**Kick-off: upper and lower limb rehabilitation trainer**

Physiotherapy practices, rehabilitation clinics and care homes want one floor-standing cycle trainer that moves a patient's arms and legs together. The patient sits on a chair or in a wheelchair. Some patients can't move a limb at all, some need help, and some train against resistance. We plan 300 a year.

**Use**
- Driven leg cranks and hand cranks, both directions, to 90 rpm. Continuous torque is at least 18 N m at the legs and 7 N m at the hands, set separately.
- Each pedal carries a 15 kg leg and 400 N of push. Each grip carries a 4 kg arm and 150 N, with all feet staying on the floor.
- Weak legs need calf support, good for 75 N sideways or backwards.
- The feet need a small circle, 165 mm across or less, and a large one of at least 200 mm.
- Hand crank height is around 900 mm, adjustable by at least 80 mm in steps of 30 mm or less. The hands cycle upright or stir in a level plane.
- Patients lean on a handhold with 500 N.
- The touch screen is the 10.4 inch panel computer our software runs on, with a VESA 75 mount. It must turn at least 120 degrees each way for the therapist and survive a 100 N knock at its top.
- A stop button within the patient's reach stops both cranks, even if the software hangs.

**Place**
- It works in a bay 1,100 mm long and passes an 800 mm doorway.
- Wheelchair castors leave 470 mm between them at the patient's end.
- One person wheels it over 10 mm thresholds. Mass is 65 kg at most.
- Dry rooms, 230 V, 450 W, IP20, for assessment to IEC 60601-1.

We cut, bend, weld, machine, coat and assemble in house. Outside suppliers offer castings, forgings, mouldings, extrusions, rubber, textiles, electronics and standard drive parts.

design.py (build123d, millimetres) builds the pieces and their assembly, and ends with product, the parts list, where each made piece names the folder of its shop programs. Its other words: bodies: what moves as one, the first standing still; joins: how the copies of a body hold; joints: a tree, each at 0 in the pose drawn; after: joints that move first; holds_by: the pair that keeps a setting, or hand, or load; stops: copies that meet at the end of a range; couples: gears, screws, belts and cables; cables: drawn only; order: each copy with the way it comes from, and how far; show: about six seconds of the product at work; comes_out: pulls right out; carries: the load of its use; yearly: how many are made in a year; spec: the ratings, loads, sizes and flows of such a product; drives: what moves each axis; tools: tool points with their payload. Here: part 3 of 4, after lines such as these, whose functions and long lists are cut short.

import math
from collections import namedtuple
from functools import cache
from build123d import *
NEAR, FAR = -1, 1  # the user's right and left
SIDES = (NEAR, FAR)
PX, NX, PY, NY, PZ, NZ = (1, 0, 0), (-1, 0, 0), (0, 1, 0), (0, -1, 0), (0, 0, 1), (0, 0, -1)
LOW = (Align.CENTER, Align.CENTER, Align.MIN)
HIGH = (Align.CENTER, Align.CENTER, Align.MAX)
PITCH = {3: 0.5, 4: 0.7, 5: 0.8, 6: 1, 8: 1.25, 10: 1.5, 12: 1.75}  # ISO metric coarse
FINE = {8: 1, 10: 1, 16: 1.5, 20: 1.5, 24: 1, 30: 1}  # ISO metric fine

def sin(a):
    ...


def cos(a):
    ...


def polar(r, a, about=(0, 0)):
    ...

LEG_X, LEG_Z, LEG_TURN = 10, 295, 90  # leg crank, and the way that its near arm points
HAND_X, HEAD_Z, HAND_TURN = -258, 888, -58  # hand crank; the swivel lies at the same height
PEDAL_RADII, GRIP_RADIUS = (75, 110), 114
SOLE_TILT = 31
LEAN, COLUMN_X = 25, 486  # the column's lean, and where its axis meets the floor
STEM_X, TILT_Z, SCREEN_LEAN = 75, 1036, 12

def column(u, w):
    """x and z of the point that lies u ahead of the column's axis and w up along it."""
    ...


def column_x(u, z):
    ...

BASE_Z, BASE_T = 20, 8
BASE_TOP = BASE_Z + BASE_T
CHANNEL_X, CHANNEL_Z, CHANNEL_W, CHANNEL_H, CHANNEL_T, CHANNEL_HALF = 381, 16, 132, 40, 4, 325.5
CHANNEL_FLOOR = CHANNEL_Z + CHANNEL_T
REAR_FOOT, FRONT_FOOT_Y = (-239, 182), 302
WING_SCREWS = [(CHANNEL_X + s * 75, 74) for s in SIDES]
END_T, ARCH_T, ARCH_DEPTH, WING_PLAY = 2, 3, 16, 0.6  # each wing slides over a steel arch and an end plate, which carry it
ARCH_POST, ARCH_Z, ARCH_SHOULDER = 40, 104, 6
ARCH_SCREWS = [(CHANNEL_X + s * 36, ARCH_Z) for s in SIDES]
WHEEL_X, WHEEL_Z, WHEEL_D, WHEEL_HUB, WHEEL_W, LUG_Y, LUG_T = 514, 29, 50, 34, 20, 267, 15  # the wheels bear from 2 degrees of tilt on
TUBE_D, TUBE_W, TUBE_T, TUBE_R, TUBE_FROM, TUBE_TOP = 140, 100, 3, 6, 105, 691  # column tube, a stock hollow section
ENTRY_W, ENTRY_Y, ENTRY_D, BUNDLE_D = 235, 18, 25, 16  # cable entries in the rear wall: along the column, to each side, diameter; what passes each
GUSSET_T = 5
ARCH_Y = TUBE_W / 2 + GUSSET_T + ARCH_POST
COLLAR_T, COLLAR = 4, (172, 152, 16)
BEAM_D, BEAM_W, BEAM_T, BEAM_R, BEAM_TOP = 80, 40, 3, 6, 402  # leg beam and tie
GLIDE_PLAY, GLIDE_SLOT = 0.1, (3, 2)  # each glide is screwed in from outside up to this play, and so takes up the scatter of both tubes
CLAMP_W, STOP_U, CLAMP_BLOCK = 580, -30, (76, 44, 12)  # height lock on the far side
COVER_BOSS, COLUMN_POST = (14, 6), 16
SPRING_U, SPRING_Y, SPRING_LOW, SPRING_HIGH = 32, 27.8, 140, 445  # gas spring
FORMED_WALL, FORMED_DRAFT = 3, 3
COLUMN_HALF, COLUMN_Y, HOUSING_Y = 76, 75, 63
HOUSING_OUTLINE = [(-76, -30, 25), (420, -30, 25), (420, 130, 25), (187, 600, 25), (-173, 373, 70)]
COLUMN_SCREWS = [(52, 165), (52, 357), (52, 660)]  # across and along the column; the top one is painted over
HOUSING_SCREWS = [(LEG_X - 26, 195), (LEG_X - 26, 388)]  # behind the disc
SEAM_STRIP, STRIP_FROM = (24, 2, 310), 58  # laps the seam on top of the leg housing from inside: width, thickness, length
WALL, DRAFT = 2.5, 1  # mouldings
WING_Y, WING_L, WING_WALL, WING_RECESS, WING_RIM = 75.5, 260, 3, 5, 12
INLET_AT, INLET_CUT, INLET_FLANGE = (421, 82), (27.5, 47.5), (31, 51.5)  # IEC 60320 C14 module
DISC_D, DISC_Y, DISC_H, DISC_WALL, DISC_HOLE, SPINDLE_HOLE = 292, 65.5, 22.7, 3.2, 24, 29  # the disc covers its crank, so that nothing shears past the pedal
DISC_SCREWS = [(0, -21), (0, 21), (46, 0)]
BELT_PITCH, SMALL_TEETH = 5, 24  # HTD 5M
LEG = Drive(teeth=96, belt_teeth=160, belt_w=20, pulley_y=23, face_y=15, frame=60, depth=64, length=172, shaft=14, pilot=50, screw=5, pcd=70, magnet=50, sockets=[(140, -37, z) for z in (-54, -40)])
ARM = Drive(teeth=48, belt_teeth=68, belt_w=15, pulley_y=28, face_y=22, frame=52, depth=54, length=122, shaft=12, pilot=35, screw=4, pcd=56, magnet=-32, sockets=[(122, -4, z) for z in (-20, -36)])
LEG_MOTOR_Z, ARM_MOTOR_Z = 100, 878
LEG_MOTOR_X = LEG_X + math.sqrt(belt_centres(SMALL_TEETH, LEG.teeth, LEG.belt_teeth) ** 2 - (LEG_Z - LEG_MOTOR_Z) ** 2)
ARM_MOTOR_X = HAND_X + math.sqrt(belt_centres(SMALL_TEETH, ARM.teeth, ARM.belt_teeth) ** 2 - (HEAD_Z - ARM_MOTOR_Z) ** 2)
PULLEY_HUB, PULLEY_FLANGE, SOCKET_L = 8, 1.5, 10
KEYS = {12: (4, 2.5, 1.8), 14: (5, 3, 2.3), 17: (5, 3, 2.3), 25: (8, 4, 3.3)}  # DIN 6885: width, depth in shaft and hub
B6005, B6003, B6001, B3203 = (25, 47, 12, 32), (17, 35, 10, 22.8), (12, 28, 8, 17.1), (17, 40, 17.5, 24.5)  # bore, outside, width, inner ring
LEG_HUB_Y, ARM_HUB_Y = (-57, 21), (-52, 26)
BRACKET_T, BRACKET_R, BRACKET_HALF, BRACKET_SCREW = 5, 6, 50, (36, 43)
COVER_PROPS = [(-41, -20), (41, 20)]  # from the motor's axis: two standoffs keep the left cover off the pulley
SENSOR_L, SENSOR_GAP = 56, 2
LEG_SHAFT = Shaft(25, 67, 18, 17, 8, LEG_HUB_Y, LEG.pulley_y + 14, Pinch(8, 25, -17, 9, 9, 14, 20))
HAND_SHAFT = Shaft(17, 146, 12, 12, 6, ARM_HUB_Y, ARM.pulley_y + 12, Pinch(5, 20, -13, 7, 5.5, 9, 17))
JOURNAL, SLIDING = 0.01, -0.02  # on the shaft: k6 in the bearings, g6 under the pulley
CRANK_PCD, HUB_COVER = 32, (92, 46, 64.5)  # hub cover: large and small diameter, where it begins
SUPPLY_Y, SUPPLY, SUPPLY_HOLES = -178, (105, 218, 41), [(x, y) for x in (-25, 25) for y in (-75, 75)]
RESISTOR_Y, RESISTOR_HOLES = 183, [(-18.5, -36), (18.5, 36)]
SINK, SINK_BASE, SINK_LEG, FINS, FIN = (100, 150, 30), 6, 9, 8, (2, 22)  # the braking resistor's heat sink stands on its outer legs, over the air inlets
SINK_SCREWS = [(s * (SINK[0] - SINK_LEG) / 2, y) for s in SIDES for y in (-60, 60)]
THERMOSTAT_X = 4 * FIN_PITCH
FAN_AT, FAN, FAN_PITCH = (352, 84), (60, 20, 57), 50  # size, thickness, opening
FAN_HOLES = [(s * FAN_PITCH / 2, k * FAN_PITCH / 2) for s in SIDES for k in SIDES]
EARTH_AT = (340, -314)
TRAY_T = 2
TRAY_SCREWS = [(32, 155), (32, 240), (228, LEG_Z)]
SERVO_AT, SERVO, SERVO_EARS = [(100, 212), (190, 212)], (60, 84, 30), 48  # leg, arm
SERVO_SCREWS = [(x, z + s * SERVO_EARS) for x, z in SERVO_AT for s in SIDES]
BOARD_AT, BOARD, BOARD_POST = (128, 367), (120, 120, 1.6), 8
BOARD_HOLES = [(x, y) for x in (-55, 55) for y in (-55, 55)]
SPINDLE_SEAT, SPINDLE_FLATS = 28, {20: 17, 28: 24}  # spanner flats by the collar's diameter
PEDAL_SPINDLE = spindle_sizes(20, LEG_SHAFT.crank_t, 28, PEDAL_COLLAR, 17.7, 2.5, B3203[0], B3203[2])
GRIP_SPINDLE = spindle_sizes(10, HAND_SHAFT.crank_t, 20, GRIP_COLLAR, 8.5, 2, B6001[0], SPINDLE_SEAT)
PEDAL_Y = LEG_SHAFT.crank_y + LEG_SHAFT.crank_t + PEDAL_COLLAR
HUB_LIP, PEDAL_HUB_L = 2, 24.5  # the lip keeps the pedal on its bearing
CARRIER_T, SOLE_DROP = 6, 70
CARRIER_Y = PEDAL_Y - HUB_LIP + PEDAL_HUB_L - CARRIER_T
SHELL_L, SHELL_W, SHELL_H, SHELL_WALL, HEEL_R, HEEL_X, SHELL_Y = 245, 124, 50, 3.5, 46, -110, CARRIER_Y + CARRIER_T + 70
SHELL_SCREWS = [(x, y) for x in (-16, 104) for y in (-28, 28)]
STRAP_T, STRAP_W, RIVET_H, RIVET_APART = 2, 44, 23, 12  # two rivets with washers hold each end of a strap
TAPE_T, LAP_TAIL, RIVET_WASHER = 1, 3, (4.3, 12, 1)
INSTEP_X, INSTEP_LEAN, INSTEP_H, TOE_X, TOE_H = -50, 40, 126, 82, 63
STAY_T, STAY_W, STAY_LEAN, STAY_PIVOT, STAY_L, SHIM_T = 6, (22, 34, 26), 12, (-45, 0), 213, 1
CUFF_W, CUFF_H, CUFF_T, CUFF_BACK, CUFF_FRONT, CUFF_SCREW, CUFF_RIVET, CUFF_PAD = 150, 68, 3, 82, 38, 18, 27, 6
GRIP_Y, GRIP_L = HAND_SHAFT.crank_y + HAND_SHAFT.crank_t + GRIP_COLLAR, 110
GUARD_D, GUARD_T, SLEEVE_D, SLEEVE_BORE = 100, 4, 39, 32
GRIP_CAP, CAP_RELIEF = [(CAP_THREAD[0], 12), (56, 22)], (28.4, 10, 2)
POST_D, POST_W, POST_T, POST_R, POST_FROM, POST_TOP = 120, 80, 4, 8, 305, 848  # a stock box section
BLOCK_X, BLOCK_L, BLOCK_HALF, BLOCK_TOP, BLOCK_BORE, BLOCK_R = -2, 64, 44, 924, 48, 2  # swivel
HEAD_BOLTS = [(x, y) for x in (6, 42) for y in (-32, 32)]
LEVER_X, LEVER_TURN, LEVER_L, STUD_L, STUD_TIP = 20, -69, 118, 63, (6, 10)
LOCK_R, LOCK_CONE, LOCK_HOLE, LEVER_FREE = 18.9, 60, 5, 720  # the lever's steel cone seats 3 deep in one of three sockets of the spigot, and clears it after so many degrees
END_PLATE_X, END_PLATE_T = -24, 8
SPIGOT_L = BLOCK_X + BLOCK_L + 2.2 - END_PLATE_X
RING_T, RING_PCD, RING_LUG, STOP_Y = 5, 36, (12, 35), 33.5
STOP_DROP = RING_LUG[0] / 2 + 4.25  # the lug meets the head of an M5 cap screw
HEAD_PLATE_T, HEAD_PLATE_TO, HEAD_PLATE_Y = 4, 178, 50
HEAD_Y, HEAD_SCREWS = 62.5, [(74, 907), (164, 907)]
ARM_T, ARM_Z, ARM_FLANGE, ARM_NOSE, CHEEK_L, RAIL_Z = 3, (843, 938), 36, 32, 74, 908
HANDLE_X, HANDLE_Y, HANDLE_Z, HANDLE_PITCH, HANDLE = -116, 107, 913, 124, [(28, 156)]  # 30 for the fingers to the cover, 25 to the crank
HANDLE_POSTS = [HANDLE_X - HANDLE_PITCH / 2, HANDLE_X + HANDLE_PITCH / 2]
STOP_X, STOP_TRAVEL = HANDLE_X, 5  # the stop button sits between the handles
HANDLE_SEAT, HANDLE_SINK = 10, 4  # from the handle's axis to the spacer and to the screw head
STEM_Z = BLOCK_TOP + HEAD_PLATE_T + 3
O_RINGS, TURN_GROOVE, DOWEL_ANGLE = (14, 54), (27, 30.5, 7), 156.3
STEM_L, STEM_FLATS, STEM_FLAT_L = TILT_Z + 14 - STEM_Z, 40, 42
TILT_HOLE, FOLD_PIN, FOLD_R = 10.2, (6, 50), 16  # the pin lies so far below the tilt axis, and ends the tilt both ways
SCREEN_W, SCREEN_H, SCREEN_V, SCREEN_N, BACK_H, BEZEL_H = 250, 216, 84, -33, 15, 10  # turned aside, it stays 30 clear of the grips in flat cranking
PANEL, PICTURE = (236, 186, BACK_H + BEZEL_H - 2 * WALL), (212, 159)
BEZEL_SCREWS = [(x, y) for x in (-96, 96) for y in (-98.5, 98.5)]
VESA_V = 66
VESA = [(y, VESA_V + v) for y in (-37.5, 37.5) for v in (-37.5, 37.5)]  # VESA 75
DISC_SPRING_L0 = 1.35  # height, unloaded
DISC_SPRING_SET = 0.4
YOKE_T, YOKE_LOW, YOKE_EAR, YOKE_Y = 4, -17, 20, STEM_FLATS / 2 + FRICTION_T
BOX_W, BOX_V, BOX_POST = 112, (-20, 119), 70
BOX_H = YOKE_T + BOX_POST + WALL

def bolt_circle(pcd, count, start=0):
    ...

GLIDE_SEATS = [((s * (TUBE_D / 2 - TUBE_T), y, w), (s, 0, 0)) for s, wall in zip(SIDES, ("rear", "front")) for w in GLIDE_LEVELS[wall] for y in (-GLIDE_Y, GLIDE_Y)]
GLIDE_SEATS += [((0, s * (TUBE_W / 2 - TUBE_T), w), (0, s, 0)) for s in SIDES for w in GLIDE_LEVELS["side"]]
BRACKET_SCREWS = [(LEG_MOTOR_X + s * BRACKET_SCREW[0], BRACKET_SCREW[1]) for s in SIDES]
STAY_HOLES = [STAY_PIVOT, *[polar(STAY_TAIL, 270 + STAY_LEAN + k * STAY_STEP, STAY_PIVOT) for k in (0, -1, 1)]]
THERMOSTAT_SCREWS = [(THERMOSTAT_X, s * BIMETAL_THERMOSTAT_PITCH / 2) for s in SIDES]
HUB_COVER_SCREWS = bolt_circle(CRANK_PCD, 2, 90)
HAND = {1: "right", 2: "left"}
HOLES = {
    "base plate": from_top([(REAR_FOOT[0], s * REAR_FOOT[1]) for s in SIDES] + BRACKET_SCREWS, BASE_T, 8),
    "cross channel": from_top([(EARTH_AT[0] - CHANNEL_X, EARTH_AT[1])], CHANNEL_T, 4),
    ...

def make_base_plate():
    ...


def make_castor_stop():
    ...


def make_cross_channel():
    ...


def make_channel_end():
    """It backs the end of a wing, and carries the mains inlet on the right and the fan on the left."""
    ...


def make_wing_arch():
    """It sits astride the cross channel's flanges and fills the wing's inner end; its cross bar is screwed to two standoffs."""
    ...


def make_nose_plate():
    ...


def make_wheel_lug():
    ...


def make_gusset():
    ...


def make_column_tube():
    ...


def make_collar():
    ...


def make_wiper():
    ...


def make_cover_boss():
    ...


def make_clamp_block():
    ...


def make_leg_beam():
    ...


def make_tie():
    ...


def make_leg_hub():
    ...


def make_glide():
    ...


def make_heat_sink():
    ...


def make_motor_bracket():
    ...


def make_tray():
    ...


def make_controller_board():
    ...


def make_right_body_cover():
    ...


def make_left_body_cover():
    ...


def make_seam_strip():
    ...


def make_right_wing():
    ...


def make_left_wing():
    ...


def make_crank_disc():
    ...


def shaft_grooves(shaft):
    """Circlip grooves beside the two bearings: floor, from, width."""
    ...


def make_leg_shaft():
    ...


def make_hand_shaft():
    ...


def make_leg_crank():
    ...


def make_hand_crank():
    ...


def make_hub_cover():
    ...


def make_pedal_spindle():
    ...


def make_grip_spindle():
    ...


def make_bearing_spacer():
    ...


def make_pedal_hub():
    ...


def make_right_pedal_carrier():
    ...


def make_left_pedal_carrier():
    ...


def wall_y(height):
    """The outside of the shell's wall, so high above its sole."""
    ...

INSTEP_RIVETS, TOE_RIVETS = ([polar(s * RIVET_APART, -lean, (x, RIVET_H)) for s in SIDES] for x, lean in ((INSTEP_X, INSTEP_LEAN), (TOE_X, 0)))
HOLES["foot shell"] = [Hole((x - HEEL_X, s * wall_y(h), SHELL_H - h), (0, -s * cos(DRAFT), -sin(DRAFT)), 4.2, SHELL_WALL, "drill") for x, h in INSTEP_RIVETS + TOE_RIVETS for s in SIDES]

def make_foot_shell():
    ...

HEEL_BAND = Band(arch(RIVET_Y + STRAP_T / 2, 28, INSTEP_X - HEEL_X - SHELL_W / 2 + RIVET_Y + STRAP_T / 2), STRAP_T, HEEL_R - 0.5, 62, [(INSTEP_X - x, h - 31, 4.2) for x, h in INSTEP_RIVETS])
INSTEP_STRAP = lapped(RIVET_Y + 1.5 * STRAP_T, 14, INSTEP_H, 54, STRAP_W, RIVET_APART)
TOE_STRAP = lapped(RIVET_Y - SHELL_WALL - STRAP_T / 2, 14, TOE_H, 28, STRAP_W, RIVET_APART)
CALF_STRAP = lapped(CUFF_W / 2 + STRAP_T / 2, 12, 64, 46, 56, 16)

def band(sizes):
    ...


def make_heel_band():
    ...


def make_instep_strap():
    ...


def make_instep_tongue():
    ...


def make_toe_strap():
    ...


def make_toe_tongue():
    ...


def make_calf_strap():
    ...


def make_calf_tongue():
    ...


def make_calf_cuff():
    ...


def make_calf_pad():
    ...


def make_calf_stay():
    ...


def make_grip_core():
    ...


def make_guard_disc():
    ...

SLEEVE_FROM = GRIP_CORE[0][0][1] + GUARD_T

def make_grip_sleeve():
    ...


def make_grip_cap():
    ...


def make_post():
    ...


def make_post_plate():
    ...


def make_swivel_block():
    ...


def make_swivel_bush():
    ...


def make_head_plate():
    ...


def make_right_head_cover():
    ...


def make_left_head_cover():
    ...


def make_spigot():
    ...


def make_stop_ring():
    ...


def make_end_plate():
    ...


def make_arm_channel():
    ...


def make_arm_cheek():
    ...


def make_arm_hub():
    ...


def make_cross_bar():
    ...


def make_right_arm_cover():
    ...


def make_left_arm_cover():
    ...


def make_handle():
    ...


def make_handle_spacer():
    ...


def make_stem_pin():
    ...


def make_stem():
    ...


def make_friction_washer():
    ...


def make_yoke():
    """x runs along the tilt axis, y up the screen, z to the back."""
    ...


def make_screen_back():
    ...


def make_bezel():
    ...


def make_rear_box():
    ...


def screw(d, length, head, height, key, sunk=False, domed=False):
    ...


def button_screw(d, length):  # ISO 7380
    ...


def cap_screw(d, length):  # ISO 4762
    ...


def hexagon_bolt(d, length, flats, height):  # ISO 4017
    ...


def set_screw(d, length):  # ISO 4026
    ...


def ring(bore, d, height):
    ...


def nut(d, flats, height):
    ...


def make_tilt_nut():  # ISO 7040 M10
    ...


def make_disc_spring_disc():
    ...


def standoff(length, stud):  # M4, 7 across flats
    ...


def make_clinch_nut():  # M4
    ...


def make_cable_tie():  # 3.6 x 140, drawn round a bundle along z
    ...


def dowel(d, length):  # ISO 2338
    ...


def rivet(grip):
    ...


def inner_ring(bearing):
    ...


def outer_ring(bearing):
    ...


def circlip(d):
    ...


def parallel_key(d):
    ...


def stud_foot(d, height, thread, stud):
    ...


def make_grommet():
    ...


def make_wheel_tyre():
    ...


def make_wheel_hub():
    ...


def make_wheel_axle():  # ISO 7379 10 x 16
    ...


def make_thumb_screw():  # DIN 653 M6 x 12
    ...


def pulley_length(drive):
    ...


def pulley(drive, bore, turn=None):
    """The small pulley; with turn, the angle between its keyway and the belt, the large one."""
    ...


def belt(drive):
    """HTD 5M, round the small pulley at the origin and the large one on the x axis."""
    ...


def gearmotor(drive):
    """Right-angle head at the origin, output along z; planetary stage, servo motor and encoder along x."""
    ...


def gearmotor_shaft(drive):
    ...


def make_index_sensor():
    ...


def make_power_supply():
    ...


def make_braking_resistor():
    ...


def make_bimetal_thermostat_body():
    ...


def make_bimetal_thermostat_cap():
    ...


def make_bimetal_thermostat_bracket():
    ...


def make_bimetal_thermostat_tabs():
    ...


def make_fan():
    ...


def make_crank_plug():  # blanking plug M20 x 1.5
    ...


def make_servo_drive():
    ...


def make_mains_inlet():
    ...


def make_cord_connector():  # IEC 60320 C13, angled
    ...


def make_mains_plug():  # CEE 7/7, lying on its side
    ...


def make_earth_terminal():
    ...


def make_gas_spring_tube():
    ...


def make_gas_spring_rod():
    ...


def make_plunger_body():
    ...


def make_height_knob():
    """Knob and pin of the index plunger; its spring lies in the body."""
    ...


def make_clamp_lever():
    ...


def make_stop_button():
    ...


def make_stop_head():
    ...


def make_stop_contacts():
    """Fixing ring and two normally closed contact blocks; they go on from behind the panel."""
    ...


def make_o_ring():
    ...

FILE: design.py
def make_touch_computer():
    with BuildPart() as panel:
        Box(*PANEL, align=HIGH)
        with Locations([(y, v - SCREEN_V) for y, v in VESA]):
            Cylinder(2, 8, align=HIGH, mode=Mode.SUBTRACT)
        with Locations((0, VESA_V - SCREEN_V)):
            Cylinder(7, 4, align=LOW)  # keyed socket for supply and bus
    return panel.part


# ---------------------------------------------------------------- places
def at(x, y, z, up=PZ, along=None):
    return Location(Plane((x, y, z), x_dir=along, z_dir=up))


def out(side, x, y, z, turn=0):
    """On that side, y from the middle, with z pointing outward and x turned as seen from the user's right."""
    return at(x, side * y, z, (0, side, 0), (cos(turn), 0, sin(turn)))


def turned_to(x, z, turn):
    """The product's own axes, moved to x, z and turned as seen from the user's right."""
    return Location((x, 0, z), (0, -turn, 0))


def crank_turn(turn, side):
    return turn + 90 + 90 * side


def slant(a, b):
    return math.degrees(math.atan2(b[1] - a[1], b[0] - a[0]))


FLIP = Location((0, 0, 0), (180, 0, 0))
COLUMN = turned_to(COLUMN_X, 0, LEAN)
UP_COLUMN = (-sin(LEAN), 0, cos(LEAN))
LEG_AT, LEG_MOTOR_AT, HAND_AT, ARM_MOTOR_AT = (LEG_X, LEG_Z), (LEG_MOTOR_X, LEG_MOTOR_Z), (HAND_X, HEAD_Z), (ARM_MOTOR_X, ARM_MOTOR_Z)
LEG_BELT_TURN, ARM_BELT_TURN = slant(LEG_MOTOR_AT, LEG_AT), slant(ARM_MOTOR_AT, HAND_AT)


def on_axis(place, y, turn=0, side=FAR):
    return out(side, place[0], y, place[1], turn)


LEG_SHAFT_AT, HAND_SHAFT_AT = on_axis(LEG_AT, 0, LEG_TURN), on_axis(HAND_AT, 0, HAND_TURN)
LEG_PULLEY_AT, HAND_PULLEY_AT = on_axis(LEG_AT, LEG.pulley_y, LEG_TURN), on_axis(HAND_AT, ARM.pulley_y, HAND_TURN)
LEG_PINION_TURN, ARM_PINION_TURN = LEG_BELT_TURN + 4 * 360 / SMALL_TEETH, ARM_BELT_TURN - 5 * 360 / SMALL_TEETH  # a key reaches their set screws
LEG_PINION_AT, ARM_PINION_AT = on_axis(LEG_MOTOR_AT, LEG.pulley_y, LEG_PINION_TURN), on_axis(ARM_MOTOR_AT, ARM.pulley_y, ARM_PINION_TURN)
LEG_CRANK_AT = [on_axis(LEG_AT, LEG_SHAFT.crank_y, crank_turn(LEG_TURN, s), s) for s in SIDES]
HAND_CRANK_AT = [on_axis(HAND_AT, HAND_SHAFT.crank_y, crank_turn(HAND_TURN, s), s) for s in SIDES]
PEDAL_AT = {s: polar(PEDAL_RADII[0], crank_turn(LEG_TURN, s), LEG_AT) for s in SIDES}
GRIP_AT = {s: polar(GRIP_RADIUS, crank_turn(HAND_TURN, s), HAND_AT) for s in SIDES}
PEDAL_SEATS, GRIP_SEATS = ([on_axis(place[s], y, 0, s) for s in SIDES] for place, y in ((PEDAL_AT, PEDAL_Y), (GRIP_AT, GRIP_Y)))
SPINDLE_BEARINGS = [seat * Pos(0, 0, z) for seat in GRIP_SEATS for z in (0, SPINDLE_SEAT - B6001[2])]
LEG_BEARINGS = [on_axis(LEG_AT, y) for y in (LEG_HUB_Y[0], LEG_HUB_Y[1] - B6005[2])]
HAND_BEARINGS = [on_axis(HAND_AT, y) for y in (ARM_HUB_Y[0], ARM_HUB_Y[1] - B6003[2])]
PEDAL = {s: turned_to(*PEDAL_AT[s], SOLE_TILT) for s in SIDES}  # x along the sole, z square to it
SHELL = {s: PEDAL[s] * Pos(HEEL_X, s * SHELL_Y, SHELL_H - SOLE_DROP) * FLIP for s in SIDES}
RIVET_Z = RIVET_H - SOLE_DROP
CUFF_AT = polar(STAY_L, 90 + STAY_LEAN, STAY_PIVOT)
STAY_Y = CARRIER_Y - STAY_T


def band_at(side, x, y, z, way):
    """A strap of that pedal, with its top pointing that way."""
    return PEDAL[side] * at(x, side * y, z, (-sin(way), 0, cos(way)), NY)


CUFF = {s: band_at(s, CUFF_AT[0], CARRIER_Y + CUFF_W / 2, CUFF_AT[1], 180 + STAY_LEAN) for s in SIDES}


def tongue_outward(side):
    return Rot(0, 90 - 90 * side, 0)


INSTEP_AT = [band_at(s, INSTEP_X, SHELL_Y, RIVET_Z, 90 - INSTEP_LEAN) * tongue_outward(s) for s in SIDES]
TOE_AT = [band_at(s, TOE_X, SHELL_Y, RIVET_Z, 90) * tongue_outward(s) for s in SIDES]
CALF_AT = [CUFF[s] * Pos(0, -CUFF_RIVET) * Rot(0, 0, 180) * tongue_outward(-s) for s in SIDES]


def shell_rivets(places, outside):
    """So far outside both walls of both shells, looking outward."""
    return [PEDAL[s] * at(x, s * SHELL_Y + k * wall_y(h), h - SOLE_DROP, (0, k * cos(DRAFT), -sin(DRAFT))) * Pos(0, 0, outside) for s in SIDES for k in SIDES for x, h in places]


def cuff_rivets(outside):
    return [CUFF[s] * at(k * (CUFF_W / 2 + outside), -CUFF_RIVET, z, (k, 0, 0)) for s in SIDES for k in SIDES for _, z, _ in CALF_STRAP.strap.holes]


def pinch_at(place, shaft):
    return place * at(shaft.pinch.x, shaft.pinch.seat, shaft.crank_t / 2, PY)


SCREEN = at(STEM_X, 0, TILT_Z, (cos(SCREEN_LEAN), 0, -sin(SCREEN_LEAN)), PY)  # y up the screen, z to the back
BACKWARD = (cos(SCREEN_LEAN), 0, -sin(SCREEN_LEAN))
SEAM_N = SCREEN_N - BACK_H
STEM_PIN_AT = at(STEM_X, 0, BLOCK_TOP, PZ, PX)
SPIGOT_AT = at(END_PLATE_X, 0, HEAD_Z, PX, PY)
TRAY_Y = BEAM_W / 2 + TRAY_T
WING_FACE = WING_Y + WING_L - WING_RECESS
INLET = out(NEAR, INLET_AT[0], CHANNEL_HALF + END_T, INLET_AT[1])
SINK_AT = Pos(CHANNEL_X, RESISTOR_Y, CHANNEL_FLOOR)
SINK_TOP = SINK_AT * Pos(0, 0, SINK[2])
THERMOSTAT_AT = SINK_TOP * Pos(THERMOSTAT_X, 0) * Rot(0, 0, 90)
FAN_PLACE = out(FAR, FAN_AT[0], CHANNEL_HALF - FAN[1], FAN_AT[1])
PLUNGER_AT = COLUMN * out(FAR, 0, TUBE_W / 2 + CLAMP_BLOCK[2], CLAMP_W)
HOUSING_TOP = slant(HOUSING_OUTLINE[4], HOUSING_OUTLINE[3])
STRIP_AT = turned_to(*HOUSING_OUTLINE[4][:2], HOUSING_TOP) * at(STRIP_FROM, 0, -FORMED_WALL / cos(FORMED_DRAFT), PX, PY)
CHEEK_Y = YOKE_Y + YOKE_T
PLUG_AT = (420, 430, 18.5)

if __name__ == "__main__":
    m4x6, m4x8, m4x10, m5x10, m3x8 = button_screw(4, 6), button_screw(4, 8), button_screw(4, 10), button_screw(5, 10), button_screw(3, 8)
    washer4, washer5, shim, washer8 = ring(4.3, 9, 0.8), ring(5.3, 15, 1), ring(6.1, 12, SHIM_T), ring(8.4, 16, 1.6)
    pulley_screw, magnet, sensor, boss, spacer = set_screw(5, 8), ring(0, 5, 3), make_index_sensor(), make_cover_boss(), make_bearing_spacer()
    glide, channel_end, lug, gusset, servo = make_glide(), make_channel_end(), make_wheel_lug(), make_gusset(), make_servo_drive()
    leg_crank, hand_crank, disc, hub_cover = make_leg_crank(), make_hand_crank(), make_crank_disc(), make_hub_cover()
    foot_shell, stay, wing_arch, rivet_washer = make_foot_shell(), make_calf_stay(), make_wing_arch(), ring(*RIVET_WASHER)
    assembly = Compound(children=[
        Pos(0, 0, BASE_Z) * make_base_plate(),  # Base plate-1
        Pos(0, 0, BASE_TOP) * make_castor_stop(),  # Castor stop-1
        Pos(CHANNEL_X, 0, CHANNEL_Z) * make_cross_channel(),  # Cross channel-1
        Pos(CHANNEL_X + CHANNEL_W / 2, 0, BASE_TOP - CHANNEL_T) * make_nose_plate(),  # Nose plate-1
        *[out(NEAR, 0, y, 0) * channel_end for y in (CHANNEL_HALF, -CHANNEL_HALF - END_T)],  # Channel end
        *[out(NEAR, WHEEL_X, y, WHEEL_Z) * lug for y in (LUG_Y, -LUG_Y - LUG_T)],  # Wheel lug
        *[out(NEAR, 0, y, 0) * gusset for y in (TUBE_W / 2, -TUBE_W / 2 - GUSSET_T)],  # Gusset
        COLUMN * make_column_tube(),  # Column tube-1
        Pos(column_x(0, TUBE_TOP + COLLAR_T / 2), 0, TUBE_TOP) * make_collar(),  # Collar-1
        COLUMN * out(FAR, 0, TUBE_W / 2, CLAMP_W) * make_clamp_block(),  # Clamp block-1
        *[COLUMN * out(s, u, TUBE_W / 2, w) * boss for s in SIDES for u, w in COLUMN_SCREWS],  # Cover boss
        Pos(LEG_X, 0, BASE_TOP) * make_leg_beam(),  # Leg beam-1
        Pos(LEG_X + BEAM_D / 2, 0, LEG_Z) * make_tie(),  # Tie-1
        on_axis(LEG_AT, LEG_HUB_Y[0]) * make_leg_hub(),  # Leg hub-1
        *[Pos(REAR_FOOT[0], s * REAR_FOOT[1], BASE_Z) * stud_foot(50, BASE_Z, 8, BASE_T) for s in SIDES],  # Rear foot
        *[Pos(CHANNEL_X, s * FRONT_FOOT_Y, CHANNEL_Z) * stud_foot(70, CHANNEL_Z, 10, 15) for s in SIDES],  # Front foot
        *[Pos(CHANNEL_X, s * FRONT_FOOT_Y, CHANNEL_FLOOR) * nut(10, 16, 8.4) for s in SIDES],  # Foot nut
        *[out(s, WHEEL_X, LUG_Y + LUG_T + 0.5, WHEEL_Z) * make_wheel_tyre() for s in SIDES],  # Wheel tyre
        *[out(s, WHEEL_X, LUG_Y + LUG_T + 0.5, WHEEL_Z) * make_wheel_hub() for s in SIDES],  # Wheel hub
        *[out(s, WHEEL_X, LUG_Y + LUG_T + 16, WHEEL_Z) * make_wheel_axle() for s in SIDES],  # Wheel axle
        *[COLUMN * at(*p, n) * Pos(0, 0, GLIDE_PLAY + TUBE_T - (TUBE_D - POST_D) / 2) * glide for p, n in GLIDE_SEATS],  # Glide
        *[COLUMN * at(-TUBE_D / 2, s * ENTRY_Y, ENTRY_W, PX) * make_grommet() for s in SIDES],  # Grommet
        *[COLUMN * at(-TUBE_D / 2 - 2.5 - 3.1, s * ENTRY_Y, ENTRY_W, PX, PZ) * make_cable_tie() for s in SIDES],  # Cable tie
        Pos(column_x(0, TUBE_TOP + COLLAR_T + 1), 0, TUBE_TOP + COLLAR_T) * make_wiper(),  # Wiper-1
        # leg drive
        *[place * outer_ring(B6005) for place in LEG_BEARINGS],  # Leg bearing outer
        *[place * inner_ring(B6005) for place in LEG_BEARINGS],  # Leg bearing inner
        LEG_SHAFT_AT * make_leg_shaft(),  # Leg shaft-1
        *[LEG_SHAFT_AT * Pos(0, 0, z + 0.05) * circlip(LEG_SHAFT.d) for _, z, _ in shaft_grooves(LEG_SHAFT)],  # Leg circlip
        LEG_SHAFT_AT * at(LEG_SHAFT.d / 2 - KEYS[LEG_SHAFT.d][1], 0, LEG_SHAFT.key_y, PX, PZ) * parallel_key(LEG_SHAFT.d),  # Leg key-1
        LEG_PULLEY_AT * pulley(LEG, LEG_SHAFT.d, LEG_TURN - LEG_BELT_TURN),  # Leg pulley-1
        Pos(LEG_MOTOR_X, 0, BASE_TOP) * make_motor_bracket(),  # Motor bracket-1
        *[Pos(x, y, BASE_TOP + BRACKET_T) * washer8 for x, y in BRACKET_SCREWS],  # Bracket washer
        *[Pos(x, y, BASE_TOP + BRACKET_T + 1.6) * cap_screw(8, 16) for x, y in BRACKET_SCREWS],  # Bracket screw
        on_axis(LEG_MOTOR_AT, LEG.face_y) * gearmotor(LEG),  # Leg gearmotor-1
        on_axis(LEG_MOTOR_AT, LEG.face_y, LEG_PINION_TURN) * gearmotor_shaft(LEG),  # Leg gearmotor shaft-1
        *[on_axis(LEG_MOTOR_AT, LEG.face_y + BRACKET_T) * Pos(x, y) * cap_screw(5, 12) for x, y in bolt_circle(LEG.pcd, 4, 45)],  # Leg motor screw
        *[on_axis(LEG_MOTOR_AT, LEG.face_y + BRACKET_T) * Pos(x, -z) * standoff(40, 6) for x, z in COVER_PROPS],  # Cover prop
        LEG_PINION_AT * pulley(LEG, LEG.shaft),  # Leg motor pulley-1
        on_axis(LEG_MOTOR_AT, LEG.pulley_y + (PULLEY_HUB + pulley_length(LEG)) / 2, LEG_BELT_TURN) * belt(LEG),  # Leg belt-1
        *[place * at(0, d / 2 + 8, PULLEY_HUB / 2, PY) * pulley_screw for place, d in ((LEG_PULLEY_AT, LEG_SHAFT.d + SLIDING), (LEG_PINION_AT, LEG.shaft), (HAND_PULLEY_AT, HAND_SHAFT.d + SLIDING), (ARM_PINION_AT, ARM.shaft))],  # Pulley screw
        *[place * Pos(drive.magnet, 0, PULLEY_HUB) * magnet for place, drive in ((LEG_PULLEY_AT, LEG), (HAND_PULLEY_AT, ARM))],  # Index magnet
        *[place * Pos(drive.magnet, 0, PULLEY_HUB - SENSOR_GAP - SENSOR_L) * sensor for place, drive in ((LEG_PULLEY_AT, LEG), (HAND_PULLEY_AT, ARM))],  # Index sensor
        *[on_axis(p, y) * nut(8, 13, 4) for p, y in ((polar(LEG.magnet, LEG_TURN, LEG_AT), -BEAM_W / 2 - 4), (polar(ARM.magnet, HAND_TURN, HAND_AT), ARM.face_y - 4))],  # Sensor nut
        # electrics
        Pos(CHANNEL_X, SUPPLY_Y, CHANNEL_FLOOR) * make_power_supply(),  # Power supply-1
        *[at(CHANNEL_X + x, SUPPLY_Y + y, CHANNEL_Z, NZ) * m4x8 for x, y in SUPPLY_HOLES],  # Supply screw
        SINK_AT * make_heat_sink(),  # Heat sink-1
        *[SINK_AT * at(x, y, -CHANNEL_T, NZ) * m4x10 for x, y in SINK_SCREWS],  # Sink screw
        SINK_TOP * make_braking_resistor(),  # Braking resistor-1
        *[SINK_TOP * Pos(x, y, 4) * m4x10 for x, y in RESISTOR_HOLES],  # Resistor screw

        THERMOSTAT_AT * make_bimetal_thermostat_body(),  # Thermostat body-1
        THERMOSTAT_AT * make_bimetal_thermostat_cap(),  # Thermostat cap-1
        THERMOSTAT_AT * make_bimetal_thermostat_bracket(),  # Thermostat bracket-1
        THERMOSTAT_AT * make_bimetal_thermostat_tabs(),  # Thermostat tabs-1
        *[SINK_TOP * Pos(x, y, 0.7) * button_screw(3, 6) for x, y in THERMOSTAT_SCREWS],  # Thermostat screw
        FAN_PLACE * make_fan(),  # Fan-1
        *[FAN_PLACE * Pos(x, y) * FLIP * button_screw(4, FAN[1] + END_T) for x, y in FAN_HOLES],  # Fan screw
        Pos(*EARTH_AT, CHANNEL_FLOOR) * ring(4.3, 8, 0.8),  # Earth washer-1
        Pos(*EARTH_AT, CHANNEL_FLOOR + 0.8) * make_earth_terminal(),  # Earth terminal-1
        Pos(*EARTH_AT, CHANNEL_FLOOR + 1.6) * m4x6,  # Earth screw-1
        out(NEAR, 0, BEAM_W / 2, 0) * make_tray(),  # Tray-1
        *[out(NEAR, x, TRAY_Y, z) * m4x6 for x, z in TRAY_SCREWS],  # Tray screw
        *[on_axis(p, TRAY_Y, 0, NEAR) * servo for p in SERVO_AT],  # Servo drive
        *[on_axis(p, -BEAM_W / 2) * make_clinch_nut() for p in SERVO_SCREWS],  # Drive nut
        *[on_axis(p, TRAY_Y + 2, 0, NEAR) * m4x6 for p in SERVO_SCREWS],  # Drive screw
        *[on_axis(BOARD_AT, BEAM_W / 2, 0, NEAR) * Pos(x, y) * ring(3, 4.2, BOARD_POST) for x, y in BOARD_HOLES],  # Board standoff
        on_axis(BOARD_AT, BEAM_W / 2 + BOARD_POST, 0, NEAR) * make_controller_board(),  # Controller board-1
        *[on_axis(BOARD_AT, BEAM_W / 2 + BOARD_POST + BOARD[2], 0, NEAR) * Pos(x, y) * m3x8 for x, y in BOARD_HOLES],  # Board screw
        INLET * make_mains_inlet(),  # Mains inlet-1
        INLET * make_cord_connector(),  # Cord connector-1
        at(*PLUG_AT, PY, PX) * make_mains_plug(),  # Mains plug-1
        # covers of the body
        *[out(s, x, BEAM_W / 2, z) * standoff(40, 8) for s in SIDES for x, z in HOUSING_SCREWS],  # Housing standoff
        *[COLUMN * out(s, u, TUBE_W / 2 + COVER_BOSS[1], w) * standoff(COLUMN_POST, 8) for s in SIDES for u, w in COLUMN_SCREWS],  # Column standoff
        out(NEAR, 0, 0, 0) * make_right_body_cover(),  # Right body cover-1
        out(FAR, 0, 0, 0) * make_left_body_cover(),  # Left body cover-1
        STRIP_AT * make_seam_strip(),  # Seam strip-1
        *[on_axis(p, y, 0, s) * m4x10 for s in SIDES for places, y in ((HOUSING_SCREWS, HOUSING_Y), ([column(*q) for q in COLUMN_SCREWS[:2]], COLUMN_Y)) for p in places],  # Body screw
        *[on_axis(column(*COLUMN_SCREWS[2]), COLUMN_Y, 0, s) * m4x10 for s in SIDES],  # Top screw
        *[on_axis(p, ARCH_Y - ARCH_POST, 0, s) * standoff(ARCH_POST, 6) for s in SIDES for p in ARCH_SCREWS],  # Arch standoff
        *[out(NEAR, 0, y, 0) * wing_arch for y in (ARCH_Y, -ARCH_Y - ARCH_T)],  # Wing arch
        *[on_axis(p, ARCH_Y + ARCH_T, 0, s) * m4x10 for s in SIDES for p in ARCH_SCREWS],  # Arch screw
        out(NEAR, 0, WING_Y, 0) * make_right_wing(),  # Right wing-1
        out(FAR, 0, WING_Y, 0) * make_left_wing(),  # Left wing-1
        *[on_axis(p, WING_FACE, 0, s) * m4x8 for s in SIDES for p in WING_SCREWS],  # Wing screw
        # leg cranks, pedals and calf supports
        *[place * leg_crank for place in LEG_CRANK_AT],  # Leg crank
        *[pinch_at(place, LEG_SHAFT) * cap_screw(*LEG_SHAFT.pinch[:2]) for place in LEG_CRANK_AT],  # Leg pinch screw
        *[place * Pos(0, 0, DISC_Y - LEG_SHAFT.crank_y) * disc for place in LEG_CRANK_AT],  # Crank disc
        *[place * Pos(PEDAL_RADII[1], 0, LEG_SHAFT.crank_t) * make_crank_plug() for place in LEG_CRANK_AT],  # Crank plug
        *[place * Pos(x, y, LEG_SHAFT.crank_t + DISC_WALL) * m4x10 for place in LEG_CRANK_AT for x, y in DISC_SCREWS],  # Disc screw
        *[place * Pos(0, 0, LEG_SHAFT.crank_t) * ring(8.4, 21, 4) for place in LEG_CRANK_AT],  # Leg crank washer
        *[place * Pos(0, 0, LEG_SHAFT.crank_t + 4) * button_screw(8, 20) for place in LEG_CRANK_AT],  # Leg crank screw
        *[seat * Pos(0, 0, -PEDAL_SPINDLE[0][2][1]) * make_pedal_spindle() for seat in PEDAL_SEATS],  # Pedal spindle
        *[seat * outer_ring(B3203) for seat in PEDAL_SEATS],  # Pedal bearing outer
        *[seat * inner_ring(B3203) for seat in PEDAL_SEATS],  # Pedal bearing inner
        *[seat * Pos(0, 0, B3203[2]) * ring(8.4, 24, 2) for seat in PEDAL_SEATS],  # Pedal washer
        *[seat * Pos(0, 0, B3203[2] + 2) * button_screw(8, 16) for seat in PEDAL_SEATS],  # Pedal screw
        *[seat * Pos(0, 0, -HUB_LIP) * make_pedal_hub() for seat in PEDAL_SEATS],  # Pedal hub
        PEDAL[NEAR] * Pos(0, -CARRIER_Y) * make_right_pedal_carrier(),  # Right pedal carrier-1
        PEDAL[FAR] * Pos(0, CARRIER_Y) * make_left_pedal_carrier(),  # Left pedal carrier-1
        *[SHELL[s] * foot_shell for s in SIDES],  # Foot shell
        *[PEDAL[s] * Pos(x, s * SHELL_Y + y, SHELL_WALL - SOLE_DROP) * screw(4, 8, 8.96, 2.48, 2.5, sunk=True) for s in SIDES for x, y in SHELL_SCREWS],  # Shell screw
        *[band_at(s, INSTEP_X, SHELL_Y, HEEL_BAND.width / 2 - SOLE_DROP, 0) * Rot(0, 0, 180) * make_heel_band() for s in SIDES],  # Heel band
        *[place * make_instep_strap() for place in INSTEP_AT],  # Instep strap
        *[place * band(INSTEP_STRAP.hook) for place in INSTEP_AT],  # Instep hook tape
        *[place * band(INSTEP_STRAP.loop) for place in INSTEP_AT],  # Instep loop tape
        *[place * make_instep_tongue() for place in INSTEP_AT],  # Instep tongue
        *[place * make_toe_strap() for place in TOE_AT],  # Toe strap
        *[place * band(TOE_STRAP.hook) for place in TOE_AT],  # Toe hook tape
        *[place * band(TOE_STRAP.loop) for place in TOE_AT],  # Toe loop tape
        *[place * make_toe_tongue() for place in TOE_AT],  # Toe tongue
        *[place * rivet_washer for place in shell_rivets(INSTEP_RIVETS, 2 * STRAP_T)],  # Instep washer
        *[place * rivet(SHELL_WALL + 2 * STRAP_T + RIVET_WASHER[2]) for place in shell_rivets(INSTEP_RIVETS, 2 * STRAP_T + RIVET_WASHER[2])],  # Instep rivet
        *[place * rivet_washer for place in shell_rivets(TOE_RIVETS, -SHELL_WALL - STRAP_T - RIVET_WASHER[2])],  # Toe washer
        *[place * rivet(SHELL_WALL + STRAP_T + RIVET_WASHER[2]) for place in shell_rivets(TOE_RIVETS, 0)],  # Toe rivet
        *[PEDAL[s] * on_axis(STAY_PIVOT, STAY_Y, 90 + STAY_LEAN, s) * stay for s in SIDES],  # Calf stay
        *[PEDAL[s] * on_axis(p, STAY_Y, 0, s) * FLIP * shim for s in SIDES for p in STAY_HOLES[:2]],  # Stay washer
        *[PEDAL[s] * on_axis(STAY_HOLES[0], STAY_Y - SHIM_T, 0, s) * FLIP * button_screw(6, 12) for s in SIDES],  # Stay pivot
        *[PEDAL[s] * on_axis(STAY_HOLES[1], STAY_Y - SHIM_T, 0, s) * FLIP * make_thumb_screw() for s in SIDES],  # Thumb screw
        *[CUFF[s] * make_calf_cuff() for s in SIDES],  # Calf cuff
        *[CUFF[s] * make_calf_pad() for s in SIDES],  # Calf pad
        *[CUFF[s] * at(s * (CUFF_W / 2 - CUFF_T), 0, k * CUFF_SCREW, (-s, 0, 0)) * button_screw(5, 8) for s in SIDES for k in SIDES],  # Cuff screw
        *[place * make_calf_strap() for place in CALF_AT],  # Calf strap
        *[place * band(CALF_STRAP.hook) for place in CALF_AT],  # Calf hook tape
        *[place * band(CALF_STRAP.loop) for place in CALF_AT],  # Calf loop tape
        *[place * make_calf_tongue() for place in CALF_AT],  # Calf tongue
        *[place * rivet_washer for place in cuff_rivets(STRAP_T)],  # Calf washer
        *[place * rivet(CUFF_T + STRAP_T + RIVET_WASHER[2]) for place in cuff_rivets(STRAP_T + RIVET_WASHER[2])],  # Calf rivet
        # post and fixed head
        COLUMN * make_post(),  # Post-1
        Pos(0, 0, POST_TOP) * make_post_plate(),  # Post plate-1
        COLUMN * out(FAR, SPRING_U, SPRING_Y, SPRING_HIGH, -90) * make_gas_spring_tube(),  # Gas spring tube-1
        COLUMN * out(FAR, SPRING_U, SPRING_Y, SPRING_LOW, 90) * make_gas_spring_rod(),  # Gas spring rod-1
        COLUMN * out(FAR, SPRING_U, POST_W / 2, SPRING_HIGH) * button_screw(6, 25),  # Upper spring screw-1
        *[COLUMN * out(FAR, SPRING_U, y, w) * nut(6, 10, 5.2) for w in (SPRING_HIGH, SPRING_LOW) for y in (SPRING_Y + 3, SPRING_Y - 8.2)],  # Spring nut
        COLUMN * out(FAR, SPRING_U, TUBE_W / 2 + GUSSET_T, SPRING_LOW) * hexagon_bolt(6, 40, 10, 4),  # Lower spring screw-1
        COLUMN * out(FAR, STOP_U, TUBE_W / 2 + CLAMP_BLOCK[2], CLAMP_W) * set_screw(8, 25),  # Lift stop-1
        PLUNGER_AT * make_plunger_body(),  # Plunger body-1
        PLUNGER_AT * make_height_knob(),  # Height knob-1
        Pos(BLOCK_X, 0, HEAD_Z) * make_swivel_block(),  # Swivel block-1
        *[at(x, 0, HEAD_Z, way) * make_swivel_bush() for x, way in ((BLOCK_X - 2, PX), (BLOCK_X + BLOCK_L + 2, NX))],  # Swivel bush
        *[at(BLOCK_X + BLOCK_L, s * STOP_Y, HEAD_Z - STOP_DROP, PX) * cap_screw(5, 10) for s in SIDES],  # Swivel stop
        out(NEAR, LEVER_X, LOCK_R + STUD_L, HEAD_Z, LEVER_TURN) * make_clamp_lever(),  # Clamp lever-1
        Pos(0, 0, BLOCK_TOP) * make_head_plate(),  # Head plate-1
        *[Pos(x, y, BLOCK_TOP + HEAD_PLATE_T) * cap_screw(6, 80) for x, y in HEAD_BOLTS],  # Head bolt
        *[on_axis(p, HEAD_Y - WALL - 10, 0, s) * standoff(10, 8) for s in SIDES for p in HEAD_SCREWS],  # Head standoff
        out(NEAR, 0, 0, 0) * make_right_head_cover(),  # Right head cover-1
        out(FAR, 0, 0, 0) * make_left_head_cover(),  # Left head cover-1
        *[on_axis(p, HEAD_Y, 0, s) * m4x8 for s in SIDES for p in HEAD_SCREWS],  # Head screw
        # arm unit
        SPIGOT_AT * make_spigot(),  # Spigot-1
        SPIGOT_AT * make_end_plate(),  # End plate-1
        SPIGOT_AT * Pos(0, 0, SPIGOT_L) * make_stop_ring(),  # Stop ring-1
        *[SPIGOT_AT * Pos(x, y, SPIGOT_L + RING_T) * button_screw(4, 12) for x, y in bolt_circle(RING_PCD, 3, 30)],  # Ring screw
        Pos(HAND_X, 0, HEAD_Z) * make_arm_channel(),  # Arm channel-1
        on_axis(HAND_AT, ARM_FLANGE, 0, NEAR) * make_arm_cheek(),  # Arm cheek-1
        on_axis(HAND_AT, ARM_HUB_Y[0]) * make_arm_hub(),  # Arm hub-1
        Pos(STOP_X, 0, ARM_Z[1]) * make_stop_button(),  # Stop button-1
        Pos(STOP_X, 0, ARM_Z[1]) * make_stop_head(),  # Stop head-1
        Pos(STOP_X, 0, ARM_Z[1]) * make_stop_contacts(),  # Stop contacts-1
        *[out(FAR, x, -HEAD_Y, HANDLE_Z) * make_cross_bar() for x in HANDLE_POSTS],  # Cross bar
        *[place * outer_ring(B6003) for place in HAND_BEARINGS],  # Hand bearing outer
        *[place * inner_ring(B6003) for place in HAND_BEARINGS],  # Hand bearing inner
        HAND_SHAFT_AT * make_hand_shaft(),  # Hand shaft-1
        *[HAND_SHAFT_AT * Pos(0, 0, z + 0.05) * circlip(17) for _, z, _ in shaft_grooves(HAND_SHAFT)],  # Hand circlip
        HAND_SHAFT_AT * at(HAND_SHAFT.d / 2 - KEYS[17][1], 0, HAND_SHAFT.key_y, PX, PZ) * parallel_key(17),  # Hand key-1
        HAND_PULLEY_AT * pulley(ARM, HAND_SHAFT.d, HAND_TURN - ARM_BELT_TURN),  # Hand pulley-1
        on_axis(ARM_MOTOR_AT, ARM.face_y) * gearmotor(ARM),  # Arm gearmotor-1
        on_axis(ARM_MOTOR_AT, ARM.face_y, ARM_PINION_TURN) * gearmotor_shaft(ARM),  # Arm gearmotor shaft-1
        *[on_axis(ARM_MOTOR_AT, ARM.face_y + ARM_T) * Pos(x, y) * washer4 for x, y in bolt_circle(ARM.pcd, 4, 45)],  # Arm motor washer
        *[on_axis(ARM_MOTOR_AT, ARM.face_y + ARM_T + 0.8) * Pos(x, y) * cap_screw(4, 12) for x, y in bolt_circle(ARM.pcd, 4, 45)],  # Arm motor screw
        ARM_PINION_AT * pulley(ARM, ARM.shaft),  # Arm motor pulley-1
        on_axis(ARM_MOTOR_AT, ARM.pulley_y + (PULLEY_HUB + pulley_length(ARM)) / 2, ARM_BELT_TURN) * belt(ARM),  # Arm belt-1
        out(NEAR, 0, 0, 0) * make_right_arm_cover(),  # Right arm cover-1
        out(FAR, 0, 0, 0) * make_left_arm_cover(),  # Left arm cover-1
        *[out(s, x, HEAD_Y, HANDLE_Z) * make_handle_spacer() for s in SIDES for x in HANDLE_POSTS],  # Handle spacer
        *[at(HANDLE_X - HANDLE[0][1] / 2, s * HANDLE_Y, HANDLE_Z, PX, (0, 0, -s)) * make_handle() for s in SIDES],  # Handle
        *[out(s, x, HANDLE_Y + HANDLE_SINK, HANDLE_Z) * cap_screw(6, 60) for s in SIDES for x in HANDLE_POSTS],  # Handle screw
        *[place * hand_crank for place in HAND_CRANK_AT],  # Hand crank
        *[place * Pos(0, 0, HUB_COVER[2] - HAND_SHAFT.crank_y) * hub_cover for place in HAND_CRANK_AT],  # Hub cover
        *[place * Pos(x, y, -WALL) * FLIP * m3x8 for place in HAND_CRANK_AT for x, y in HUB_COVER_SCREWS],  # Hub cover screw
        *[pinch_at(place, HAND_SHAFT) * cap_screw(*HAND_SHAFT.pinch[:2]) for place in HAND_CRANK_AT],  # Hand pinch screw
        *[place * Pos(0, 0, HAND_SHAFT.crank_t) * ring(6.4, 17, 3) for place in HAND_CRANK_AT],  # Hand crank washer
        *[place * Pos(0, 0, HAND_SHAFT.crank_t + 3) * button_screw(6, 16) for place in HAND_CRANK_AT],  # Hand crank screw
        *[seat * Pos(0, 0, -GRIP_SPINDLE[0][2][1]) * make_grip_spindle() for seat in GRIP_SEATS],  # Grip spindle
        *[place * outer_ring(B6001) for place in SPINDLE_BEARINGS],  # Spindle bearing outer
        *[place * inner_ring(B6001) for place in SPINDLE_BEARINGS],  # Spindle bearing inner
        *[seat * Pos(0, 0, B6001[2]) * spacer for seat in GRIP_SEATS],  # Bearing spacer
        *[seat * Pos(0, 0, SPINDLE_SEAT) * washer5 for seat in GRIP_SEATS],  # Spindle washer
        *[seat * Pos(0, 0, SPINDLE_SEAT + 1) * m5x10 for seat in GRIP_SEATS],  # Spindle screw
        *[seat * make_grip_core() for seat in GRIP_SEATS],  # Grip core
        *[seat * Pos(0, 0, SLEEVE_FROM - GUARD_T) * make_guard_disc() for seat in GRIP_SEATS],  # Guard disc
        *[seat * Pos(0, 0, SLEEVE_FROM) * make_grip_sleeve() for seat in GRIP_SEATS],  # Grip sleeve
        *[seat * Pos(0, 0, GRIP_L - GRIP_CAP[0][1]) * make_grip_cap() for seat in GRIP_SEATS],  # Grip cap
        # screen
        STEM_PIN_AT * make_stem_pin(),  # Stem pin-1
        *[STEM_PIN_AT * at(*h.at, h.along) * Pos(0, 0, -3) * dowel(5, 8) for h in HOLES["stem pin"]],  # Turn stop
        *[STEM_PIN_AT * Pos(0, 0, z) * make_o_ring() for z in O_RINGS],  # Stem O-ring
        Pos(STEM_X, 0, STEM_Z) * make_stem(),  # Stem-1
        Pos(STEM_X, 0, STEM_Z) * at(*HOLES["stem"][0].at, PY) * set_screw(6, 10),  # Stem screw-1
        at(STEM_X, -FOLD_PIN[1] / 2, TILT_Z - FOLD_R, PY) * dowel(*FOLD_PIN),  # Fold pin-1
        *[out(s, STEM_X, STEM_FLATS / 2, TILT_Z) * make_friction_washer() for s in SIDES],  # Friction washer
        SCREEN * make_yoke(),  # Yoke-1
        out(NEAR, STEM_X, CHEEK_Y, TILT_Z) * cap_screw(10, 65),  # Tilt bolt-1
        out(FAR, STEM_X, CHEEK_Y, TILT_Z) * make_disc_spring_disc(),  # Disc spring-1
        out(FAR, STEM_X, CHEEK_Y + DISC_SPRING_L0 - DISC_SPRING_SET, TILT_Z) * make_tilt_nut(),  # Tilt nut-1
        SCREEN * Pos(0, SCREEN_V, SEAM_N) * make_screen_back(),  # Screen back-1
        SCREEN * Pos(0, SCREEN_V, SCREEN_N - WALL) * make_touch_computer(),  # Touch computer-1
        SCREEN * Pos(0, SCREEN_V, SEAM_N) * FLIP * make_bezel(),  # Bezel-1
        *[SCREEN * Pos(x, SCREEN_V + y, SEAM_N + WALL) * screw(2.9, 9.5, 5.5, 2.4, 2, domed=True) for x, y in BEZEL_SCREWS],  # Bezel screw
        *[SCREEN * Pos(y, v, SCREEN_N + YOKE_T) * standoff(BOX_POST, 12) for y, v in VESA],  # Screen standoff
        SCREEN * Pos(0, 0, SCREEN_N) * make_rear_box(),  # Rear box-1
        *[SCREEN * Pos(y, v, SCREEN_N + BOX_H) * m4x8 for y, v in VESA],  # Box screw
    ])


# ---------------------------------------------------------------- product
STEEL, STRONG_STEEL, ALU, ACETAL = "mild steel S235", "structural steel S355", "aluminium 6061-T6", "acetal (POM)"
WHITE, WHITE_PAINT, FRAME_PAINT, BLACK = "#e6e8ee plastic", "#e6e8ee paint", "#d5d8de paint", "black plastic"


def each(name, *numbers):
    return [f"{name}-{k}" for k in numbers]


def first(name, count):
    return each(name, *range(1, count + 1))


def one(*names):
    return [f"{name}-1" for name in names]


def of_side(k, **counts):
    """The copies of side k (1 right, 2 left) of pieces that have so many on each side."""
    return [f"{name.replace('_', ' ')}-{(k - 1) * n + i + 1}" for name, n in counts.items() for i in range(n)]


def made(material, finish, *names, **more):
    return {name: {"folder": name.lower().replace(" ", "_"), "material": material, "finish": finish, **more} for name in names}


def standard(kind, *names, **more):
    return {name: {"bought": kind, **more} for name in names}


def unit(kind, material, finish, grams, *threads, **more):
    return {"bought": kind, "material": material, "finish": finish, "grams": grams, **({"threads": list(threads)} if threads else {}), **more}


def thread(male, d, a, b, pitch=None):
    return {"male": male, "d": d, "pitch": pitch or PITCH[d], "from": list(a), "to": list(b)}


def planned(name):
    return [thread(False, h.d, h.at, Vector(h.at) + Vector(h.along) * h.depth, FINE[h.d] if h.kind == "fine" else None) for h in HOLES[name] if h.kind in ("tap", "fine", "blind")]


def standoff_unit(length, stud):
    return unit(f"hexagon standoff M4 x {length}, male-female, stud {stud}", "steel", "zinc steel", round(0.3 * length + 1, 1), thread(True, 4, (0, 0, 0), (0, 0, -stud)), thread(False, 4, (0, 0, length), (0, 0, length - 8)))


def pulley_unit(drive, teeth, bore, grams):
    return unit(f"timing pulley HTD 5M, {teeth} teeth, {drive.belt_w} mm belt, bore {bore}, keyway", "aluminium 6061", "aluminium", grams, thread(False, 5, (0, bore / 2, PULLEY_HUB / 2), (0, bore / 2 + 8, PULLEY_HUB / 2)))


def spindle_thread(rows, relief):
    return [thread(True, rows[0][0], (0, 0, 0), (0, 0, relief[1]), FINE[rows[0][0]])]


def motor_threads(drive):
    return [thread(False, drive.screw, (x, y, 0), (x, y, -10)) for x, y in bolt_circle(drive.pcd, 4, 45)]


def xyz(place, *point):
    return [round(v, 3) for v in (place * Pos(*point)).position]


def put(names, way=None, travel=60, **more):
    return {"put": names, **({"from": [round(v, 5) for v in way], "travel": travel} if way else {}), **more}


def group(name, steps, way, travel):
    return [{"group": name, "steps": steps}, put([f"@{name}"], way, travel)]


def both_sides(**counts):
    return [put(of_side(k, **counts), way) for k, way in ((1, NY), (2, PY))]


def way_of(place, *way):
    return (place * Pos(*way)).position - place.position


def hinge(name, on, place, axis=PY, **more):
    return {"name": name, "type": "hinge", "on": on, "moves": name, "at": list(place), "axis": list(axis), **more}


def mid(place, y=0):
    return [place[0], y, place[1]]


LEG_MOTOR = "right-angle planetary gear motor 8:1, brushless servo 24 V 240 W 3000 rpm, 1000-line encoder, frame 60"
ARM_MOTOR = "right-angle planetary gear motor 16:1, brushless servo 24 V 100 W 3000 rpm, 1000-line encoder, frame 52"
GAS_SPRING = "gas spring with eyes 6/15, stroke 150, length 365, 120 N"
PLUNGER = "spring-loaded index plunger M16 x 1.5 with pull knob, pin 8, stroke 8"
PEDAL_BEARING = "double-row angular contact ball bearing 3203-2RS, 17 x 40 x 17.5, C0 8.8 kN"
STOP_BUTTON = "short latching stop switch for a 22.3 mm panel hole, 26 mm deep behind the panel, low mushroom 30 mm, 2 NC, 24 V 3 A"
THERMOSTAT = "bimetal disc thermostat, 90 C, opens when hot, 10 A"
WHEEL = "wheel 50 x 20, polyurethane on nylon, bore 10"
OUTWARD = {1: NY, 2: PY}
CARRIER = {1: "Right pedal carrier", 2: "Left pedal carrier"}
STRAPS = ("Instep", "Toe", "Calf")


def bearing_steps(k):
    """Both bearings of a grip, and the spacer between their inner rings."""
    near, far = (put(each("Spindle bearing outer", i) + each("Spindle bearing inner", i), way, 120) for i, way in ((2 * k - 1, OUTWARD[3 - k]), (2 * k, OUTWARD[k])))
    return [near, put(each("Bearing spacer", k), OUTWARD[k], 120), far]


def strap_steps(name, k, place, rivet_ways, washer_out):
    """Each half is sewn to its tape, laid on, and riveted through washers."""
    up, steps = way_of(place, 0, 1, 0), []
    for half, tape, side in (("strap", "hook", up), ("tongue", "loop", -up)):
        steps += group(f"{HAND[k]} {name.lower()} {half}", [put(each(f"{name} {half}", k)), put(each(f"{name} {tape} tape", k), side, 150)], up, 200)
    for i, way in enumerate(rivet_ways):
        pair = (4 * k - 3 + 2 * i, 4 * k - 2 + 2 * i)
        steps += [put(each(f"{name} washer", *pair), Vector(way) * washer_out, 30), put(each(f"{name} rivet", *pair), way, 30)]
    return steps


def pedal_steps(k):
    s = SIDES[k - 1]
    up, heelward = way_of(PEDAL[s], 0, 0, 1), way_of(PEDAL[s], -1, 0, 0)
    inward = OUTWARD[3 - k]
    shell_steps = [put(of_side(k, Foot_shell=1)), put(of_side(k, Heel_band=1), heelward, 120), *strap_steps("Toe", k, TOE_AT[k - 1], (NY, PY), -1), *strap_steps("Instep", k, INSTEP_AT[k - 1], (NY, PY), 1)]
    cuff_steps = [put(of_side(k, Calf_cuff=1)), put(of_side(k, Calf_pad=1), way_of(CUFF[s], 0, 0, 1), 100), *strap_steps("Calf", k, CALF_AT[k - 1], (PY, NY), 1), put(of_side(k, Calf_stay=1), inward), put(of_side(k, Cuff_screw=2), OUTWARD[k], 30)]
    steps = [
        put(one(CARRIER[k])), put(of_side(k, Pedal_hub=1), inward), put(of_side(k, Pedal_bearing_outer=1, Pedal_bearing_inner=1), OUTWARD[k], 40),
        *group(f"{HAND[k]} foot shell", shell_steps, OUTWARD[k], 140), put(of_side(k, Shell_screw=4), up, 30),
        *group(f"{HAND[k]} calf support", cuff_steps, inward, 20), put(of_side(k, Stay_washer=2), inward), put(of_side(k, Stay_pivot=1), inward), put(of_side(k, Thumb_screw=1), inward),
    ]
    crank_steps = [put(of_side(k, Leg_crank=1)), put(of_side(k, Pedal_spindle=1), OUTWARD[k])]
    return [
        *group(f"{HAND[k]} leg crank", crank_steps, OUTWARD[k], 60), put(of_side(k, Leg_crank_washer=1), OUTWARD[k]), put(of_side(k, Leg_crank_screw=1), OUTWARD[k]),
        put(of_side(k, Leg_pinch_screw=1), way_of(LEG_CRANK_AT[k - 1], 0, 1, 0), 40), put(of_side(k, Crank_disc=1), OUTWARD[k]), put(of_side(k, Disc_screw=3), OUTWARD[k]), put(of_side(k, Crank_plug=1), OUTWARD[k]),
        *group(f"{HAND[k]} pedal", steps, OUTWARD[k], 80), put(each("Pedal washer", k), OUTWARD[k], 30), put(each("Pedal screw", k), OUTWARD[k], 30),
    ]


def grip_steps(k):
    inward = OUTWARD[3 - k]
    crank_steps = [put(of_side(k, Hand_crank=1)), put(of_side(k, Hub_cover=1), inward), put(of_side(k, Hub_cover_screw=2), inward, 100), put(of_side(k, Grip_spindle=1), OUTWARD[k])]
    steps = [
        put(of_side(k, Grip_core=1)), *bearing_steps(k),
        put(of_side(k, Guard_disc=1), OUTWARD[k], 130), put(of_side(k, Grip_sleeve=1), OUTWARD[k], 130),
    ]
    return [
        *group(f"{HAND[k]} hand crank", crank_steps, OUTWARD[k], 100), put(of_side(k, Hand_crank_washer=1), OUTWARD[k]), put(of_side(k, Hand_crank_screw=1), OUTWARD[k]),
        put(of_side(k, Hand_pinch_screw=1), way_of(HAND_CRANK_AT[k - 1], 0, 1, 0), 40),
        *group(f"{HAND[k]} grip", steps, OUTWARD[k], 60), put(each("Spindle washer", k), OUTWARD[k], 120), put(each("Spindle screw", k), OUTWARD[k], 120), put(of_side(k, Grip_cap=1), OUTWARD[k]),
    ]
